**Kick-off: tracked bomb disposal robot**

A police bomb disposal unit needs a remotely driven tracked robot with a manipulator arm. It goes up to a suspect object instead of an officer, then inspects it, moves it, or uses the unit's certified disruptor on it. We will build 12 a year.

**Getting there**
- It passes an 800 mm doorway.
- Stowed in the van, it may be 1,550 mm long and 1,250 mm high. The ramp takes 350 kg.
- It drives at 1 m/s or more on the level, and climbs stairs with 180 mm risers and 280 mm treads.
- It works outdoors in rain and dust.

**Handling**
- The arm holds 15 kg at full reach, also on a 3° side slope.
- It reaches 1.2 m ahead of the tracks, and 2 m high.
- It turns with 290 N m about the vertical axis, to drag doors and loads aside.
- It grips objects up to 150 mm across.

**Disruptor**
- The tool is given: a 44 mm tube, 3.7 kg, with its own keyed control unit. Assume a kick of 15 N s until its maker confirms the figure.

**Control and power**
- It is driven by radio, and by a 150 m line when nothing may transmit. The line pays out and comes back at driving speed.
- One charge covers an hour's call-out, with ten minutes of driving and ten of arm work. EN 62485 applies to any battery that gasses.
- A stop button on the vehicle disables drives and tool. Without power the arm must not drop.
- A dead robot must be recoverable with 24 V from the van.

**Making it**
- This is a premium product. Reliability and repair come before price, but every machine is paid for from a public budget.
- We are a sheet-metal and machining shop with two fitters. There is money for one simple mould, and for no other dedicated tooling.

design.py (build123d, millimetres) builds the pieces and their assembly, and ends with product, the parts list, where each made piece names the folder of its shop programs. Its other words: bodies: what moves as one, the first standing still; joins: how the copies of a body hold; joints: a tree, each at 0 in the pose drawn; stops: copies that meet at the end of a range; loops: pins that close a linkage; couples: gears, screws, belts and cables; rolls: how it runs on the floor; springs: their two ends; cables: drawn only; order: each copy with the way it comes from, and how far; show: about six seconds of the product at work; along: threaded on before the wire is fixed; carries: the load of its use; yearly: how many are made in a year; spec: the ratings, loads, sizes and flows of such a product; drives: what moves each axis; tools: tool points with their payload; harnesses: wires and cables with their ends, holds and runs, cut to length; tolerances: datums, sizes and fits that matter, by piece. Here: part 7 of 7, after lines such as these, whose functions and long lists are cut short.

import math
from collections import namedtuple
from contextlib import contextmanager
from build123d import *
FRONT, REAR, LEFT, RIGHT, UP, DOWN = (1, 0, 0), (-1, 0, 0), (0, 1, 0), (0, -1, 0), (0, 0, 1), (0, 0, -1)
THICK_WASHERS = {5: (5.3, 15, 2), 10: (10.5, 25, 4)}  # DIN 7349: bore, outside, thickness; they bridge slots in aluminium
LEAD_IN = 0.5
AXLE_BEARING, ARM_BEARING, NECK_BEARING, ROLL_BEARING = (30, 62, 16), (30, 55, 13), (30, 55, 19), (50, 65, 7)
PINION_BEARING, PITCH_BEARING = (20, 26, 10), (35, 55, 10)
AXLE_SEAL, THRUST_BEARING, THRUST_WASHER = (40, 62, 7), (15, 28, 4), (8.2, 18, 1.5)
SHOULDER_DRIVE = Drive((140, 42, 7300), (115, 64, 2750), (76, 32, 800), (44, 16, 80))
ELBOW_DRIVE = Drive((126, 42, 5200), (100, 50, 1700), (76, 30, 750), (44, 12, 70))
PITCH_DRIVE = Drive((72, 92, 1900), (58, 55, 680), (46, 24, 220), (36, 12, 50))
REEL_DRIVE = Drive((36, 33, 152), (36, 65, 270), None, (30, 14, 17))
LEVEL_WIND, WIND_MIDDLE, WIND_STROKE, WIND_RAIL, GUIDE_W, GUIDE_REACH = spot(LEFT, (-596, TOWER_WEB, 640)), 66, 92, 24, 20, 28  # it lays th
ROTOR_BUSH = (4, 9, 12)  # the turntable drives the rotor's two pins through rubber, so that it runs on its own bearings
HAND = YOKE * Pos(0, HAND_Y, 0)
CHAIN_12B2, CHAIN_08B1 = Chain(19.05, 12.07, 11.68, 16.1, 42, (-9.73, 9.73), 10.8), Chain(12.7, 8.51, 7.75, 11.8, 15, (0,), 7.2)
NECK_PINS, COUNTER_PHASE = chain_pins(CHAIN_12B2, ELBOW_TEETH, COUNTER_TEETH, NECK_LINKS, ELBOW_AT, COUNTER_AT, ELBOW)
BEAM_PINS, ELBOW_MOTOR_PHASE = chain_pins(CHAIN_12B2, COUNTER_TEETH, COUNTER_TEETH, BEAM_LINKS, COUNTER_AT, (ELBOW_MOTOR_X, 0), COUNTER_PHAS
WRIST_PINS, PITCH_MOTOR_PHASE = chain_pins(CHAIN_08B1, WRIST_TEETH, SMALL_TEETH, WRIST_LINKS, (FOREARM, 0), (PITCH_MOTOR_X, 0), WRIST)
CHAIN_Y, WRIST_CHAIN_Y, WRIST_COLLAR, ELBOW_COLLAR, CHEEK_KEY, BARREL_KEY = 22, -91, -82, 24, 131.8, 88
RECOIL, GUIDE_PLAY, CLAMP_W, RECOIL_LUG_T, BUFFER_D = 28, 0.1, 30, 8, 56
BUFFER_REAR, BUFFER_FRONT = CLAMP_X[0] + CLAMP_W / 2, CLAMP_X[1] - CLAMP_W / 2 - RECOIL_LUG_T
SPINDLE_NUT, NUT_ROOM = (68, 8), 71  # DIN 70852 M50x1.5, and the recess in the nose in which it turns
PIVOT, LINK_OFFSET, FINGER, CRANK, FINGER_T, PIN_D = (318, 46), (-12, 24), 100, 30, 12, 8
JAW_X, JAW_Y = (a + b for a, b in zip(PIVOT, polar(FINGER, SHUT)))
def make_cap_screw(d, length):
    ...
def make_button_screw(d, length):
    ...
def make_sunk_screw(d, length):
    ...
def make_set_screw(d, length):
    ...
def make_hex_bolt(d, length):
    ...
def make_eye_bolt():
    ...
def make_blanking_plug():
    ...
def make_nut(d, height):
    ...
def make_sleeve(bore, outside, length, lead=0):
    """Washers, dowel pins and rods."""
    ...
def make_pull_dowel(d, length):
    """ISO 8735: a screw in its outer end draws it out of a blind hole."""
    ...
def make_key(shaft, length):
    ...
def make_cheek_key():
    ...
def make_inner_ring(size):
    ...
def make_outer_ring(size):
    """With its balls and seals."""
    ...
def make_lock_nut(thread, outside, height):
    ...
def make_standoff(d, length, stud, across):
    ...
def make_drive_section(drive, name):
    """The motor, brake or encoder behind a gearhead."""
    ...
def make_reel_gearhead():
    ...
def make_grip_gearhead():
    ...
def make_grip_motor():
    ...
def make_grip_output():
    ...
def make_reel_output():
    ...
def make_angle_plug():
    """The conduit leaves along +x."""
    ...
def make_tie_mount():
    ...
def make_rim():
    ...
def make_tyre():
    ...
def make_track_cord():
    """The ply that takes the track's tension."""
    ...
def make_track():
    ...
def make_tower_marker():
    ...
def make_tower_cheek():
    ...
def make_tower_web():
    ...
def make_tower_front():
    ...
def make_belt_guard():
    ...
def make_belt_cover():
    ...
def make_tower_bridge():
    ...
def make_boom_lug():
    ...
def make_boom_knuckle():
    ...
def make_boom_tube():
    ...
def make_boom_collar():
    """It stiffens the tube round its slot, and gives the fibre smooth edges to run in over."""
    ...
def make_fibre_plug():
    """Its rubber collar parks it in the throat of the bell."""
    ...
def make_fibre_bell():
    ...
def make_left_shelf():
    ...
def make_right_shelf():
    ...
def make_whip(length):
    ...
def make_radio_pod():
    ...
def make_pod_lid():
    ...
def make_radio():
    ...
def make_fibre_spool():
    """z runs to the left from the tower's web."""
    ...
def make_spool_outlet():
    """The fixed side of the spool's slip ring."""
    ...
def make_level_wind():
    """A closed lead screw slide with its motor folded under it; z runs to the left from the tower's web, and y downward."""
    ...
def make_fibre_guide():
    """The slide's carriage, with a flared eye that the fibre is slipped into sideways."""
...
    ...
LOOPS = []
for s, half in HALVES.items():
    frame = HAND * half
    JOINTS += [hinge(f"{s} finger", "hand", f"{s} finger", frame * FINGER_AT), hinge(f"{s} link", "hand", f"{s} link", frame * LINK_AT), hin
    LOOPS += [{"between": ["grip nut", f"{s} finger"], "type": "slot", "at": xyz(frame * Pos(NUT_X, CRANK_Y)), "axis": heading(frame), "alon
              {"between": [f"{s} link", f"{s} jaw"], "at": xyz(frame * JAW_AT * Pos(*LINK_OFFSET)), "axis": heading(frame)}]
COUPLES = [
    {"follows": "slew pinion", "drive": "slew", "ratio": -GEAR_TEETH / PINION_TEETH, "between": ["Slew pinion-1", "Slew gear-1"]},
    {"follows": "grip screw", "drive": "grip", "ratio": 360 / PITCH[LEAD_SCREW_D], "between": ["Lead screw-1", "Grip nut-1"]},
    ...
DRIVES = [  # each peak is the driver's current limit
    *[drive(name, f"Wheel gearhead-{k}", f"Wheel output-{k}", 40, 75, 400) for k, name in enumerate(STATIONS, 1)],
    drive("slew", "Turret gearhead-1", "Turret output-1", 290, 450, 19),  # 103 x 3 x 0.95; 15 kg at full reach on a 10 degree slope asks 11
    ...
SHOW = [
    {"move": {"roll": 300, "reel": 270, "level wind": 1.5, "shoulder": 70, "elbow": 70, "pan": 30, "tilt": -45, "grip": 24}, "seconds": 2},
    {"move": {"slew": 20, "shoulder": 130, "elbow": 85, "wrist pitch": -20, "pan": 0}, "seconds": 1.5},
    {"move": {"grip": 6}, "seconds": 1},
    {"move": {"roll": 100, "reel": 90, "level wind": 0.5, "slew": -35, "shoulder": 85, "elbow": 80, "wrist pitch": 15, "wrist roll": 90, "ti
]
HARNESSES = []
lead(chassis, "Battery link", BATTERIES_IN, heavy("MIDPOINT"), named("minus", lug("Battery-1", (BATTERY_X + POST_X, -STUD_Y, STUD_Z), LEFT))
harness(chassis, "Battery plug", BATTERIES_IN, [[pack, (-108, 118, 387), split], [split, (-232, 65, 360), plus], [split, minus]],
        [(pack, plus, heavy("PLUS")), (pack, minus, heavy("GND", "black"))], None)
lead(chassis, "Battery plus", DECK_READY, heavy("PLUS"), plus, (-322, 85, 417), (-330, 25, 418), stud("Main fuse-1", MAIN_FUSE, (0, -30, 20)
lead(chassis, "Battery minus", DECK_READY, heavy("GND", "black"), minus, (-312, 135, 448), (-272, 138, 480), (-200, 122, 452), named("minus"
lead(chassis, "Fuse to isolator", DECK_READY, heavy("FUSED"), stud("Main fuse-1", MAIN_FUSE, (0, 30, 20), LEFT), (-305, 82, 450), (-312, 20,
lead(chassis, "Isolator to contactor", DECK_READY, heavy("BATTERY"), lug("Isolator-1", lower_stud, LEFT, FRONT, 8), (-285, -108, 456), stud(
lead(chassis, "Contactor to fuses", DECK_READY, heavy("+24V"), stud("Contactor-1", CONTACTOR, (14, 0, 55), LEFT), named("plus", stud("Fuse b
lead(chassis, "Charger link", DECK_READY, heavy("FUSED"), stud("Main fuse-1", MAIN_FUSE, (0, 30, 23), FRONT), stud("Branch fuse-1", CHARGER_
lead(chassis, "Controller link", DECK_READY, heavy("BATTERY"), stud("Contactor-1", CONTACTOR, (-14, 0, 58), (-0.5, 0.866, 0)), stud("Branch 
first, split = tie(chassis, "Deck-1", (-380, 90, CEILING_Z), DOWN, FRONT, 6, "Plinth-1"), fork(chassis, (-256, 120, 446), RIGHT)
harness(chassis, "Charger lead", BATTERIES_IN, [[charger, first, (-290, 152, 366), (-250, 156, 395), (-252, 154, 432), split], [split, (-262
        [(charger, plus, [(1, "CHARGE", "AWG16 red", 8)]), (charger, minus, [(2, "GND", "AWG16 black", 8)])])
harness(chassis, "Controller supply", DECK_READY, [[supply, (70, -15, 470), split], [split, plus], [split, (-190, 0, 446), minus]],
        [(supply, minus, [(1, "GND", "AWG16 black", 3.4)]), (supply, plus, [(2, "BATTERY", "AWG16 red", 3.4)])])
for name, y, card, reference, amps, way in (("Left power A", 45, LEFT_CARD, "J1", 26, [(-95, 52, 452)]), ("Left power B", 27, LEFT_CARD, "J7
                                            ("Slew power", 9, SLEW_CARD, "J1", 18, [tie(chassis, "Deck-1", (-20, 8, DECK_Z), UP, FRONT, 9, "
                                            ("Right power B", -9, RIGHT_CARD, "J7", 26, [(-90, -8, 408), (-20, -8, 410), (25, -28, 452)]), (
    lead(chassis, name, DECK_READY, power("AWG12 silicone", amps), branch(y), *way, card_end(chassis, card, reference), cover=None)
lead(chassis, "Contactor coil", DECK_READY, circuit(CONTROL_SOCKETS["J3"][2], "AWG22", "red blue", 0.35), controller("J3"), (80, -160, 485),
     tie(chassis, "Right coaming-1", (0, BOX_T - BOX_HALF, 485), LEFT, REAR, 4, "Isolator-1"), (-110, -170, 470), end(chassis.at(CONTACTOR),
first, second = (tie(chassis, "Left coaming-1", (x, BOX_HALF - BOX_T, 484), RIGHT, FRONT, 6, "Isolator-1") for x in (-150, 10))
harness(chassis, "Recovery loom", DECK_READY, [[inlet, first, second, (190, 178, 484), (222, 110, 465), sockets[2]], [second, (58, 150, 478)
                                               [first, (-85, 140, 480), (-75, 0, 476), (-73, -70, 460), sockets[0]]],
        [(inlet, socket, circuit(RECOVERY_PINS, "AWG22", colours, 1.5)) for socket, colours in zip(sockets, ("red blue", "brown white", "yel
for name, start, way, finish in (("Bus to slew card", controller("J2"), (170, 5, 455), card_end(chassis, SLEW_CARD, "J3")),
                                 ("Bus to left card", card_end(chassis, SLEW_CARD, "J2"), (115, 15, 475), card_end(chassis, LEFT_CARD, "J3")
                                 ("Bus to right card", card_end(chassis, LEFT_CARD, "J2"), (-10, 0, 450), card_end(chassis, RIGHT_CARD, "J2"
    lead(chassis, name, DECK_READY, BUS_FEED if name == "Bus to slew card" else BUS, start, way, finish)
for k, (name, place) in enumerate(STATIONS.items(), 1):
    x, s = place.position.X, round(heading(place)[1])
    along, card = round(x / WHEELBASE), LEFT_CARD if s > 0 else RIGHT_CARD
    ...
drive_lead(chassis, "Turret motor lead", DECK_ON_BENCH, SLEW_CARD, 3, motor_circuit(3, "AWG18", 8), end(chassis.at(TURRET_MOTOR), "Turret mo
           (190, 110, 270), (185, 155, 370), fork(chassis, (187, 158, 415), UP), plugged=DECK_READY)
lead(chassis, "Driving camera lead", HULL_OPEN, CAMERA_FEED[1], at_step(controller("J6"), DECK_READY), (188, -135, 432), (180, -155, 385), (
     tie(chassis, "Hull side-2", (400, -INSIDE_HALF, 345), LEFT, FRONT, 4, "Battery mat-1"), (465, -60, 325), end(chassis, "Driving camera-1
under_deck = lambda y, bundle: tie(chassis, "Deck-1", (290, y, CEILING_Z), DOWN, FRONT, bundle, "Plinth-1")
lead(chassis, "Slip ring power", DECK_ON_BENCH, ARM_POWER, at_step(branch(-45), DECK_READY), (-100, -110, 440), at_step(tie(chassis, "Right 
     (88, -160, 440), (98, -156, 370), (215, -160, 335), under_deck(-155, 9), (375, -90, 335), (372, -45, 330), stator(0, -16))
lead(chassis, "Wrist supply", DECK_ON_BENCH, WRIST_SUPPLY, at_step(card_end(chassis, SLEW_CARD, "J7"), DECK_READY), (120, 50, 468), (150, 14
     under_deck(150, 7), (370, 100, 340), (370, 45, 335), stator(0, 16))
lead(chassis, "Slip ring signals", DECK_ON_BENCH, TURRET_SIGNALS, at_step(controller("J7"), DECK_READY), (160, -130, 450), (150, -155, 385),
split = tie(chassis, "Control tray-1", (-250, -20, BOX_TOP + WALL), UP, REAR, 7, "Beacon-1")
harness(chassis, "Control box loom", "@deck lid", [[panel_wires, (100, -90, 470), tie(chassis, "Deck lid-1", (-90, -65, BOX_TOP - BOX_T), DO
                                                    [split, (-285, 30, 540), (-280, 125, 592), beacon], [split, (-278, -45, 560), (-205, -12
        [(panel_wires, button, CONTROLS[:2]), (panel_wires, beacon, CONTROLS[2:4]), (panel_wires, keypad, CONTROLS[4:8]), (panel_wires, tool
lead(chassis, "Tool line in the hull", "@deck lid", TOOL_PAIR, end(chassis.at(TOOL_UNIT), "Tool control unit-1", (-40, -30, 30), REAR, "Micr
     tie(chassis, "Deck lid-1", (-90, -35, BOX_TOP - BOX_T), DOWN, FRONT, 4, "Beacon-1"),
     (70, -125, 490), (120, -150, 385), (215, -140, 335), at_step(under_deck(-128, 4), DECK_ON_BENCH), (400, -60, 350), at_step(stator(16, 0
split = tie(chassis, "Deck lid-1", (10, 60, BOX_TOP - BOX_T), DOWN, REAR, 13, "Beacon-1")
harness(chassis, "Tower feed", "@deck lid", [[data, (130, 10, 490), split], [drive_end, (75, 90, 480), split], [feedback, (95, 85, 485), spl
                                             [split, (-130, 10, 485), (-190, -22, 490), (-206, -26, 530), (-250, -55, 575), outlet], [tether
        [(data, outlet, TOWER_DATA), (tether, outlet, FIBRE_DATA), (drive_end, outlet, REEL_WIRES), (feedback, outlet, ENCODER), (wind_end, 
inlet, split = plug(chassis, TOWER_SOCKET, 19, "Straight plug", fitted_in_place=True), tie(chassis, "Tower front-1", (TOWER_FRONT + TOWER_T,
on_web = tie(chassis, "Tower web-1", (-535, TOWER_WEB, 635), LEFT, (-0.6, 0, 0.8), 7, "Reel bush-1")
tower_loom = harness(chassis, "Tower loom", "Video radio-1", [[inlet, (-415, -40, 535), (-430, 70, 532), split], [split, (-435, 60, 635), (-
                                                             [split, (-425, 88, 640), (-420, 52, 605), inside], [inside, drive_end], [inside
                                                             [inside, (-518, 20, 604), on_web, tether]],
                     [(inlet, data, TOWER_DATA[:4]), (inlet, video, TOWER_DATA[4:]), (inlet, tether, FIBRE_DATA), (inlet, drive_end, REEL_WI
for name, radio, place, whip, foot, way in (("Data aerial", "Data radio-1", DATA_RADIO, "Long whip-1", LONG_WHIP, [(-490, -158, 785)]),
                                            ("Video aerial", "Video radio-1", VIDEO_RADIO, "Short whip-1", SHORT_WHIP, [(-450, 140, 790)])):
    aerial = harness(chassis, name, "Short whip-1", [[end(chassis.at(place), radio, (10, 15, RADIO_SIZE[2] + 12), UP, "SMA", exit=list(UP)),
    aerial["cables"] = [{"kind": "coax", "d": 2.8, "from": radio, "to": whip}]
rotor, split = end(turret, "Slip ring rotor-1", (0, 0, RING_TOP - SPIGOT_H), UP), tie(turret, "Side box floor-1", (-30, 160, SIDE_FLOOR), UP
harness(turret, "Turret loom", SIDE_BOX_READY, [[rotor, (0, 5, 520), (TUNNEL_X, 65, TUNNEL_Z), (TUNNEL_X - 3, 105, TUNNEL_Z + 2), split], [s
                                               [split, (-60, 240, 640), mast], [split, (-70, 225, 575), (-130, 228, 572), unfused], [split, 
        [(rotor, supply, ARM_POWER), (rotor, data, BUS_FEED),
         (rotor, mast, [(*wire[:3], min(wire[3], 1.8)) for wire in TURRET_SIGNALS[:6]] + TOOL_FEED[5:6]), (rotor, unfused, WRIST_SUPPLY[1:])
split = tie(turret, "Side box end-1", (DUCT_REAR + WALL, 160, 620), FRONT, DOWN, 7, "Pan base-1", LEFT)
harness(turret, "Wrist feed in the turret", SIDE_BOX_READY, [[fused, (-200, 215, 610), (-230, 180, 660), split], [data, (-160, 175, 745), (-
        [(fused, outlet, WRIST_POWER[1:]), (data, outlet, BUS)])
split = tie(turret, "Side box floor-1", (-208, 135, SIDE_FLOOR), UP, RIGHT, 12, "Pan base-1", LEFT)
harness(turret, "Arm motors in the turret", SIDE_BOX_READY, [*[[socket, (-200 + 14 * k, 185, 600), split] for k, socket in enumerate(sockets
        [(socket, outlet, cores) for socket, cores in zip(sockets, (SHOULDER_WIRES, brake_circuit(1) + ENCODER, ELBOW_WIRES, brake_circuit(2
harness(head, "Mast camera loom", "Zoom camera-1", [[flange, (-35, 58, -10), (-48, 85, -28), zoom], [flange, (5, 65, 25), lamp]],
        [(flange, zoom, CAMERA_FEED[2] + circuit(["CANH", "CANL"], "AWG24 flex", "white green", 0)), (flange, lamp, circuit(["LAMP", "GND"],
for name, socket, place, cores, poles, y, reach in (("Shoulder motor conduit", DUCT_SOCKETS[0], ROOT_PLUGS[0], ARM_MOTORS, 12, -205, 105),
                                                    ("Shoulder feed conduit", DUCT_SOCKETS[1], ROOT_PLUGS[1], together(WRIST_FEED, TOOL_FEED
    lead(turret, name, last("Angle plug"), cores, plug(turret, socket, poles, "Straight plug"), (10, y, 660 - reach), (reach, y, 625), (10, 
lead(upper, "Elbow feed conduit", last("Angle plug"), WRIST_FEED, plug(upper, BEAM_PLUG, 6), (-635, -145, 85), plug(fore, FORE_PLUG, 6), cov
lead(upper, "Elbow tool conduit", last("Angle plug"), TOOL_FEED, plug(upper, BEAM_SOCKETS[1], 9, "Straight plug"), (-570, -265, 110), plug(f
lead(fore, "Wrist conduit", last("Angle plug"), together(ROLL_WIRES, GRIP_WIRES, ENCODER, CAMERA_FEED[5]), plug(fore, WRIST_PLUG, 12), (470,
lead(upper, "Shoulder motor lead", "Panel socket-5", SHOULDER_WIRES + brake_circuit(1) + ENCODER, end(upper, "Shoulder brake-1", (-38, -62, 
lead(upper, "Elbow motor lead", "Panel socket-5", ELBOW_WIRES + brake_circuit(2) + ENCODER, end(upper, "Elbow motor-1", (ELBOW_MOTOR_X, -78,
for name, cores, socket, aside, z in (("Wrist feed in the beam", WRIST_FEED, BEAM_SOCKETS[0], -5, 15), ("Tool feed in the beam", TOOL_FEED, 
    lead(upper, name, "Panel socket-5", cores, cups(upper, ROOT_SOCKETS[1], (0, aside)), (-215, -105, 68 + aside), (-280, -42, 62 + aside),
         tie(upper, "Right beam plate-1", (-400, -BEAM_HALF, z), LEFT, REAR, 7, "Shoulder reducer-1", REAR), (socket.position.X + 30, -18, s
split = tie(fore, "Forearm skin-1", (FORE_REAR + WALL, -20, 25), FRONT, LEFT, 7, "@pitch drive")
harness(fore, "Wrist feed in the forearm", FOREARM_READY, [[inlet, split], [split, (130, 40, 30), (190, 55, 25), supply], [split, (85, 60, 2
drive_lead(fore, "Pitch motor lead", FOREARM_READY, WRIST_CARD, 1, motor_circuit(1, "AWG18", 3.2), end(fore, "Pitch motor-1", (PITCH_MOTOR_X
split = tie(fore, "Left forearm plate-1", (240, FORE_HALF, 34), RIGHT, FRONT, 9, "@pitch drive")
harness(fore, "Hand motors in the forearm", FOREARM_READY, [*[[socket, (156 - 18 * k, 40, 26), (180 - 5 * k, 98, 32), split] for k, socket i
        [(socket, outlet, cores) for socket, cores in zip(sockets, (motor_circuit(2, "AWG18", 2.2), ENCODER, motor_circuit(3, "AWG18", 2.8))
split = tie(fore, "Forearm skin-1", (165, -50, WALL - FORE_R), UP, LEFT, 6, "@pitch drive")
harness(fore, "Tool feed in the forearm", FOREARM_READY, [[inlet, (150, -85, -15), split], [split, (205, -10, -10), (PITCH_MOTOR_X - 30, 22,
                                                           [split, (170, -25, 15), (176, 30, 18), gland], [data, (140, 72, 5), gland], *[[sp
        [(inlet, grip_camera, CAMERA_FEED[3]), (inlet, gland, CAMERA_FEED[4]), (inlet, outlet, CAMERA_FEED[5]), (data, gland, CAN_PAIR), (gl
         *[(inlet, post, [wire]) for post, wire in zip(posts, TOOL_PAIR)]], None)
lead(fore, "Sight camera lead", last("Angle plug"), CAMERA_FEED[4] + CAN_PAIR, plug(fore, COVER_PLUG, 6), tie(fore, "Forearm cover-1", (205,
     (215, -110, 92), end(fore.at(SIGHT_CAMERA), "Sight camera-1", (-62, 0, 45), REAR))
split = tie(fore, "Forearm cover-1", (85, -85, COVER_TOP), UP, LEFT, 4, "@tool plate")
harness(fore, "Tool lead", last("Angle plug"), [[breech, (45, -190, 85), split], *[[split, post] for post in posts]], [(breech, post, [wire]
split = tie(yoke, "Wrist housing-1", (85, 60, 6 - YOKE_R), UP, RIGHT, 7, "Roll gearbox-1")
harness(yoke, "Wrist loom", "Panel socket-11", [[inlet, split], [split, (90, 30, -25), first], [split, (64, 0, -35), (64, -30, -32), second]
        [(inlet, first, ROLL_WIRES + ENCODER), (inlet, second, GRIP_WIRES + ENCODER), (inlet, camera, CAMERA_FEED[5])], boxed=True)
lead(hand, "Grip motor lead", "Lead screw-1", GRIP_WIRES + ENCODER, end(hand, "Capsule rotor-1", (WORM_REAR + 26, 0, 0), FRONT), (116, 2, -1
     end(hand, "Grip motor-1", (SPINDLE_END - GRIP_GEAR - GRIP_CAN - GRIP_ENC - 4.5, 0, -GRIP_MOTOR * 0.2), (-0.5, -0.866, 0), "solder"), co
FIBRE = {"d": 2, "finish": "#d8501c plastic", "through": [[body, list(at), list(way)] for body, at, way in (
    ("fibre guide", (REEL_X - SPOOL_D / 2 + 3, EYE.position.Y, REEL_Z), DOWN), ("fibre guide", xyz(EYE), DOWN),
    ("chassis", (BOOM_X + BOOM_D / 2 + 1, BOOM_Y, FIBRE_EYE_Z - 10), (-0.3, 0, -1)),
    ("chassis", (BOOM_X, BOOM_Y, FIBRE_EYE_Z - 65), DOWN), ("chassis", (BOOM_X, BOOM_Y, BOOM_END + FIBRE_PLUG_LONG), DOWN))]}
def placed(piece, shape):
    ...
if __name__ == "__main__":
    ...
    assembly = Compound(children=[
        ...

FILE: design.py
        *placed("Tower front", make_tower_front()),  # Tower front
        *placed("Tower cheek", make_tower_cheek()),  # Tower cheek
        *placed("Tower web", make_tower_web()),  # Tower web
        *placed("Belt guard", make_belt_guard()),  # Belt guard
        *placed("Tower bridge", make_tower_bridge()),  # Tower bridge
        *placed("Boom lug", make_boom_lug()),  # Boom lug
        *placed("Left shelf", make_left_shelf()),  # Left shelf
        *placed("Cap screw M6x16", make_cap_screw(6, 16)),  # Cap screw M6x16
        *placed("Reel bush", make_reel_bush()),  # Reel bush
        *placed("Reel gearhead", make_reel_gearhead()),  # Reel gearhead
        *placed("Reel output", make_reel_output()),  # Reel output
        *placed("Reel motor", make_drive_section(REEL_DRIVE, "motor")),  # Reel motor
        *placed("Reel encoder", make_drive_section(REEL_DRIVE, "encoder")),  # Reel encoder
        *placed("Sunk screw M3x12", make_sunk_screw(3, 12)),  # Sunk screw M3x12
        *placed("Spool outlet", make_spool_outlet()),  # Spool outlet
        *placed("Fibre spool", make_fibre_spool()),  # Fibre spool
        *placed("Level wind", make_level_wind()),  # Level wind
        *placed("Fibre guide", make_fibre_guide()),  # Fibre guide
        *placed("Reel shaft", make_reel_shaft()),  # Reel shaft
        *placed("Reel knob", make_reel_knob()),  # Reel knob
        *placed("Set screw M5x8", make_set_screw(5, 8)),  # Set screw M5x8
        *placed("Pulley", make_pulley()),  # Pulley
        *placed("Reel belt", make_reel_belt()),  # Reel belt
        *placed("Blanking plug", make_blanking_plug()),  # Blanking plug
        *placed("Cover post", make_standoff(5, 80, 6, 8)),  # Cover post
        *placed("Belt cover", make_belt_cover()),  # Belt cover
        *placed("Button screw M5x10", make_button_screw(5, 10)),  # Button screw M5x10
        *placed("Radio pod", make_radio_pod()),  # Radio pod
        *placed("Tower marker", make_tower_marker()),  # Tower marker
        *placed("Button screw M5x16", make_button_screw(5, 16)),  # Button screw M5x16
        *placed("Data radio", make_radio()),  # Data radio
        *placed("Video radio", make_radio()),  # Video radio
        *placed("Pod lid", make_pod_lid()),  # Pod lid
        *placed("Right shelf", make_right_shelf()),  # Right shelf
        *placed("Long whip", make_whip(265)),  # Long whip
        *placed("Short whip", make_whip(175)),  # Short whip
        *placed("Nut M10", make_nut(10, 8.4)),  # Nut M10
        *placed("Boom knuckle", make_boom_knuckle()),  # Boom knuckle
        *placed("Boom tube", make_boom_tube()),  # Boom tube
        *placed("Boom collar", make_boom_collar()),  # Boom collar
        *placed("Fibre bell", make_fibre_bell()),  # Fibre bell
        *placed("Fibre plug", make_fibre_plug()),  # Fibre plug
        *placed("Turntable", make_turntable()),  # Turntable
        *placed("Ring skirt", make_ring_skirt()),  # Ring skirt
        *placed("Cap screw M8x25", make_cap_screw(8, 25)),  # Cap screw M8x25
        *placed("Rotor bush", make_sleeve(*ROTOR_BUSH)),  # Rotor bush
        *placed("Arm base", make_arm_base()),  # Arm base
        *placed("Cap screw M10x50", make_cap_screw(10, 50)),  # Cap screw M10x50
        *placed("Left stanchion", make_left_stanchion()),  # Left stanchion
        *placed("Cable duct", make_cable_duct()),  # Cable duct
        *placed("Dowel 12x24", make_sleeve(0, 12, 24, LEAD_IN)),  # Dowel 12x24
        *placed("Sunk screw M10x30", make_sunk_screw(10, 30)),  # Sunk screw M10x30
        *placed("Left beam plate", make_left_beam_plate()),  # Left beam plate
        *placed("Root skin", make_root_skin()),  # Root skin
        *placed("Beam top", make_beam_top()),  # Beam top
        *placed("Beam belly", make_beam_belly()),  # Beam belly
        *placed("Root bulkhead", make_root_bulkhead()),  # Root bulkhead
        *placed("Right beam plate", make_right_beam_plate()),  # Right beam plate
        *placed("Root step", make_root_step()),  # Root step
        *placed("Root plate", make_root_plate()),  # Root plate
        *placed("Shoulder reducer", make_shoulder_reducer()),  # Shoulder reducer
        *placed("Shoulder output", make_shoulder_output()),  # Shoulder output
        *placed("Shoulder motor", make_drive_section(SHOULDER_DRIVE, "motor")),  # Shoulder motor
        *placed("Shoulder brake", make_drive_section(SHOULDER_DRIVE, "brake")),  # Shoulder brake
        *placed("Shoulder encoder", make_drive_section(SHOULDER_DRIVE, "encoder")),  # Shoulder encoder
        *placed("Elbow reducer", make_elbow_reducer()),  # Elbow reducer
        *placed("Elbow output", make_elbow_output()),  # Elbow output
        *placed("Elbow motor", make_drive_section(ELBOW_DRIVE, "motor")),  # Elbow motor
        *placed("Elbow brake", make_drive_section(ELBOW_DRIVE, "brake")),  # Elbow brake
        *placed("Elbow encoder", make_drive_section(ELBOW_DRIVE, "encoder")),  # Elbow encoder
        *placed("Key 8x7x45", make_key(30, 45)),  # Key 8x7x45
        *placed("Drive sprocket", make_drive_sprocket()),  # Drive sprocket
        *placed("Set screw M6x8", make_set_screw(6, 8)),  # Set screw M6x8
        *placed("Cap screw M8x20", make_cap_screw(8, 20)),  # Cap screw M8x20
        *placed("Chain shoe", make_chain_shoe()),  # Chain shoe
        *placed("Washer M10", make_sleeve(10.5, 20, 2)),  # Washer M10
        *placed("Button screw M10x25", make_button_screw(10, 25)),  # Button screw M10x25
        *placed("Neck shoe", make_neck_shoe()),  # Neck shoe
        *placed("Slot cover", make_slot_cover()),  # Slot cover
        *placed("Small washer", make_sleeve(10.5, 18, 1.6)),  # Small washer
        *placed("Button screw M10x30", make_button_screw(10, 30)),  # Button screw M10x30
        *placed("Thick washer M10", make_sleeve(*THICK_WASHERS[10])),  # Thick washer M10
        *placed("Neck cartridge", make_neck_cartridge()),  # Neck cartridge
        *placed("Neck bearing outer ring", make_outer_ring(NECK_BEARING)),  # Neck bearing outer ring
        *placed("Neck bearing inner ring", make_inner_ring(NECK_BEARING)),  # Neck bearing inner ring
        *placed("Sunk screw M5x12", make_sunk_screw(5, 12)),  # Sunk screw M5x12
        *placed("Shim ring", make_sleeve(30.1, 42, 2)),  # Shim ring
        *placed("Counter sprocket", make_counter_sprocket()),  # Counter sprocket
        *placed("Countershaft", make_countershaft()),  # Countershaft
        *placed("Key 8x7x80", make_key(30, 80)),  # Key 8x7x80
        *placed("Elbow sprocket", make_elbow_sprocket()),  # Elbow sprocket
        *placed("Elbow shaft", make_elbow_shaft()),  # Elbow shaft
        *placed("Key 8x7x63", make_key(30, 63)),  # Key 8x7x63
        *placed("Beam chain", make_chain(CHAIN_12B2, BEAM_PINS, CHAIN_Y)),  # Beam chain
        *placed("Neck chain", make_chain(CHAIN_12B2, NECK_PINS, -CHAIN_Y)),  # Neck chain
        *placed("Chain cover", make_chain_cover()),  # Chain cover
        *placed("Neck hood", make_neck_hood()),  # Neck hood
        *placed("Key 8x7x40", make_key(30, 40)),  # Key 8x7x40
        *placed("Elbow hub", make_elbow_hub()),  # Elbow hub
        *placed("Bearing cartridge", make_bearing_cartridge()),  # Bearing cartridge
        *placed("Arm bearing outer ring", make_outer_ring(ARM_BEARING)),  # Arm bearing outer ring
        *placed("Arm bearing inner ring", make_inner_ring(ARM_BEARING)),  # Arm bearing inner ring
        *placed("Root cover", make_root_cover()),  # Root cover
        *placed("Button screw M5x12", make_button_screw(5, 12)),  # Button screw M5x12
        *placed("Right stanchion", make_right_stanchion()),  # Right stanchion
        *placed("Trunnion", make_trunnion()),  # Trunnion
        *placed("Sunk screw M6x16", make_sunk_screw(6, 16)),  # Sunk screw M6x16
        *placed("Forearm skin", make_forearm_skin()),  # Forearm skin
        *placed("Cover rail", make_cover_rail()),  # Cover rail
        *placed("Left forearm plate", make_left_forearm_plate()),  # Left forearm plate
        *placed("Right forearm plate", make_right_forearm_plate()),  # Right forearm plate
        *placed("Wrist sprocket", make_wrist_sprocket()),  # Wrist sprocket
        *placed("Wrist shaft", make_wrist_shaft()),  # Wrist shaft
        *placed("Pitch mount", make_pitch_mount()),  # Pitch mount
        *placed("Pitch gearhead", make_pitch_gearhead()),  # Pitch gearhead
        *placed("Pitch output", make_pitch_output()),  # Pitch output
        *placed("Pitch motor", make_drive_section(PITCH_DRIVE, "motor")),  # Pitch motor
        *placed("Pitch brake", make_drive_section(PITCH_DRIVE, "brake")),  # Pitch brake
        *placed("Pitch encoder", make_drive_section(PITCH_DRIVE, "encoder")),  # Pitch encoder
        *placed("Sunk screw M5x16", make_sunk_screw(5, 16)),  # Sunk screw M5x16
        *placed("Key 6x6x25", make_key(20, 25)),  # Key 6x6x25
        *placed("Dowel 4x16", make_sleeve(0, 4, 16, LEAD_IN)),  # Dowel 4x16
        *placed("Pitch bridge", make_pitch_bridge()),  # Pitch bridge
        *placed("Pitch bearing outer ring", make_outer_ring(PITCH_BEARING)),  # Pitch bearing outer ring
        *placed("Pitch bearing inner ring", make_inner_ring(PITCH_BEARING)),  # Pitch bearing inner ring
        *placed("Pitch sprocket", make_pitch_sprocket()),  # Pitch sprocket
        *placed("Thick washer M5", make_sleeve(*THICK_WASHERS[5])),  # Thick washer M5
        *placed("Cap screw M5x35", make_cap_screw(5, 35)),  # Cap screw M5x35
        *placed("Wrist chain", make_chain(CHAIN_08B1, WRIST_PINS, WRIST_CHAIN_Y)),  # Wrist chain
        *placed("Dowel 8x20", make_pull_dowel(8, 20)),  # Dowel 8x20
        *placed("Cheek key", make_cheek_key()),  # Cheek key
        *placed("Right wrist cheek", make_right_wrist_cheek()),  # Right wrist cheek
        *placed("Wrist housing", make_wrist_housing()),  # Wrist housing
        *placed("Roll gearbox", make_roll_gearbox()),  # Roll gearbox
        *placed("Roll motor", make_roll_motor()),  # Roll motor
        *placed("Roll worm wheel", make_roll_worm_wheel()),  # Roll worm wheel
        *placed("Roll nose", make_roll_nose()),  # Roll nose
        *placed("Roll bearing outer ring", make_outer_ring(ROLL_BEARING)),  # Roll bearing outer ring
        *placed("Roll bearing inner ring", make_inner_ring(ROLL_BEARING)),  # Roll bearing inner ring
        *placed("Roll spindle", make_roll_spindle()),  # Roll spindle
        *placed("Roll spacer", make_roll_spacer()),  # Roll spacer
        *placed("Spindle lock nut", make_lock_nut(ROLL_BEARING[0], *SPINDLE_NUT)),  # Spindle lock nut
        *placed("Cap screw M5x25", make_cap_screw(5, 25)),  # Cap screw M5x25
        *placed("Grip motor plate", make_grip_motor_plate()),  # Grip motor plate
        *placed("Grip gearhead", make_grip_gearhead()),  # Grip gearhead
        *placed("Grip motor", make_grip_motor()),  # Grip motor
        *placed("Grip output", make_grip_output()),  # Grip output
        *placed("Thrust washer", make_sleeve(*THRUST_WASHER)),  # Thrust washer
        *placed("Lead screw", make_lead_screw()),  # Lead screw
        *placed("Thrust bearing race", make_sleeve(*THRUST_BEARING[:2], 1)),  # Thrust bearing race
        *placed("Thrust bearing cage", make_sleeve(*THRUST_BEARING[:2], 1 - THRUST_BEARING[2])),  # Thrust bearing cage
        *placed("Palm", make_palm()),  # Palm
        *placed("Screw bush", make_screw_bush()),  # Screw bush
        *placed("Capsule stator", make_capsule_stator()),  # Capsule stator
        *placed("Capsule rotor", make_capsule_rotor()),  # Capsule rotor
        *placed("Cap screw M3x8", make_cap_screw(3, 8)),  # Cap screw M3x8
        *placed("Wrist camera", make_wrist_camera()),  # Wrist camera
        *placed("Wrist cover", make_wrist_cover()),  # Wrist cover
        *placed("Left wrist cheek", make_left_wrist_cheek()),  # Left wrist cheek
        *placed("Lifting eye", make_eye_bolt()),  # Lifting eye
        *placed("Grip nut", make_grip_nut()),  # Grip nut
        *placed("Finger", make_finger()),  # Finger
        *placed("Crank pin", make_sleeve(0, PIN_D, 24, LEAD_IN)),  # Crank pin
        *placed("Stop collar", make_stop_collar()),  # Stop collar
        *placed("Dowel 4x18", make_sleeve(0, 4, 18, LEAD_IN)),  # Dowel 4x18
        *placed("Outer link", make_outer_link()),  # Outer link
        *placed("Palm pin", make_sleeve(0, PIN_D, 32, LEAD_IN)),  # Palm pin
        *placed("Jaw", make_jaw()),  # Jaw
        *placed("Jaw pad", make_jaw_pad()),  # Jaw pad
        *placed("Jaw pin", make_sleeve(0, PIN_D, 40, LEAD_IN)),  # Jaw pin
        *placed("Forearm cover", make_forearm_cover()),  # Forearm cover
        *placed("Hood cheek", make_hood_cheek()),  # Hood cheek
        *placed("Camera hood", make_camera_hood()),  # Camera hood
        *placed("Grip camera", make_grip_camera()),  # Grip camera
        *placed("Tool terminal", make_tool_terminal()),  # Tool terminal
        *placed("Dowel 8x14", make_sleeve(0, 8, 14, LEAD_IN)),  # Dowel 8x14
        *placed("Sunk screw M4x12", make_sunk_screw(4, 12)),  # Sunk screw M4x12
        *placed("Tool plate", make_tool_plate()),  # Tool plate
        *placed("Sight camera", make_sight_camera()),  # Sight camera
        *placed("Tool clamp", make_tool_clamp()),  # Tool clamp
        *placed("Disruptor", make_disruptor()),  # Disruptor
        *placed("Disruptor tubes", make_disruptor_tubes()),  # Disruptor tubes
        *placed("Laser sight", make_laser_sight()),  # Laser sight
        *placed("Safety cap", make_safety_cap()),  # Safety cap
        *placed("Cap screw M6x70", make_cap_screw(6, 70)),  # Cap screw M6x70
        *placed("Recoil buffer", make_recoil_buffer()),  # Recoil buffer
        *placed("Mount cover", make_mount_cover()),  # Mount cover
        *placed("Side box hood", make_side_box_hood()),  # Side box hood
        *placed("Mast pad", make_mast_pad()),  # Mast pad
        *placed("Side box end", make_side_box_end()),  # Side box end
        *placed("Side box floor", make_side_box_floor()),  # Side box floor
        *placed("Side box back", make_side_box_back()),  # Side box back
        *placed("Side box frame", make_side_box_frame()),  # Side box frame
        *placed("Pan base", make_pan_base()),  # Pan base
        *placed("Pan column", make_pan_column()),  # Pan column
        *placed("Tilt flange", make_tilt_flange()),  # Tilt flange
        *placed("Camera case", make_camera_case()),  # Camera case
        *placed("Camera back", make_camera_back()),  # Camera back
        *placed("Camera front", make_camera_front()),  # Camera front
        *placed("Camera window", make_camera_window()),  # Camera window
        *placed("Camera shade", make_camera_shade()),  # Camera shade
        *placed("Spot lamp", make_spot_lamp()),  # Spot lamp
        *placed("Zoom camera", make_zoom_camera()),  # Zoom camera
        *placed("Camera lid", make_camera_lid()),  # Camera lid
        *placed("Duct cap", make_duct_cap()),  # Duct cap
        *placed("Side box lid", make_side_box_lid()),  # Side box lid

        *placed("Angle plug", make_angle_plug()),  # Angle plug
        *placed("Plug guard", make_plug_guard()),  # Plug guard
        *placed("Guard roof", make_guard_roof()),  # Guard roof
        *placed("Rim", make_rim()),  # Rim
        *placed("Tyre", make_tyre()),  # Tyre
        *placed("Hex bolt M12x16", make_hex_bolt(12, 16)),  # Hex bolt M12x16
        *placed("Track cord", make_track_cord()),  # Track cord
        *placed("Track", make_track()),  # Track
        *placed("Tie mount", make_tie_mount()),  # Tie mount
    ])

product = {
    "name": "Tracked bomb disposal robot",
    "yearly": 12,
    "pieces": PIECES,
    "bodies": BODIES,
    "joins": JOINS,
    "joints": JOINTS,
    "stops": [{"joint": "grip", "at": STROKE, "between": ["Grip nut-1", "Stop collar-1"]},
              *[{"joint": "recoil", "at": at, "between": ["Disruptor-1", "Tool clamp-2"]} for at in (0, RECOIL)],
              *[{"joint": "level wind", "at": s * WIND_STROKE / 2, "between": ["Fibre guide-1", "Level wind-1"]} for s in (1, -1)]],
    "springs": [{"copy": "Recoil buffer-1", "from": ["forearm", xyz(tool.frame * Pos(BUFFER_REAR, 0))], "to": ["tool", xyz(tool.frame * Pos(BUFFER_FRONT, 0))]}],
    "loops": LOOPS,
    "couples": COUPLES,
    "rolls": {"along": list(FRONT), "wheels": [[name, f"Tyre-{k}"] for k, name in enumerate(STATIONS, 1)]},
    "drives": DRIVES,
    "tools": [{"on": "Palm-1", "at": xyz(HAND * Pos(JAW_X + 55, 0)), "payload_kg": 15}],
    "carries": [{"on": ["Jaw-1", "Jaw-2"], "newtons": 150}],
    "harnesses": HARNESSES,
    "cables": [FIBRE],
    "order": ORDER,
    "show": SHOW,
    # These dowel holes are drilled and reamed through both pieces, screwed together; the first piece's are then opened to their sliding size
    "tolerances": {"together": [["Forearm cover", "Left forearm plate"], ["Forearm cover", "Right forearm plate"], ["Tool plate", "Forearm cover"],
                                ["Left stanchion", "Arm base"], ["Right stanchion", "Arm base"]]},
    "spec": {"grams": 300000, "volts": 24, "loads": [{"joint": "slew", "newton_metres": 290}]},
}
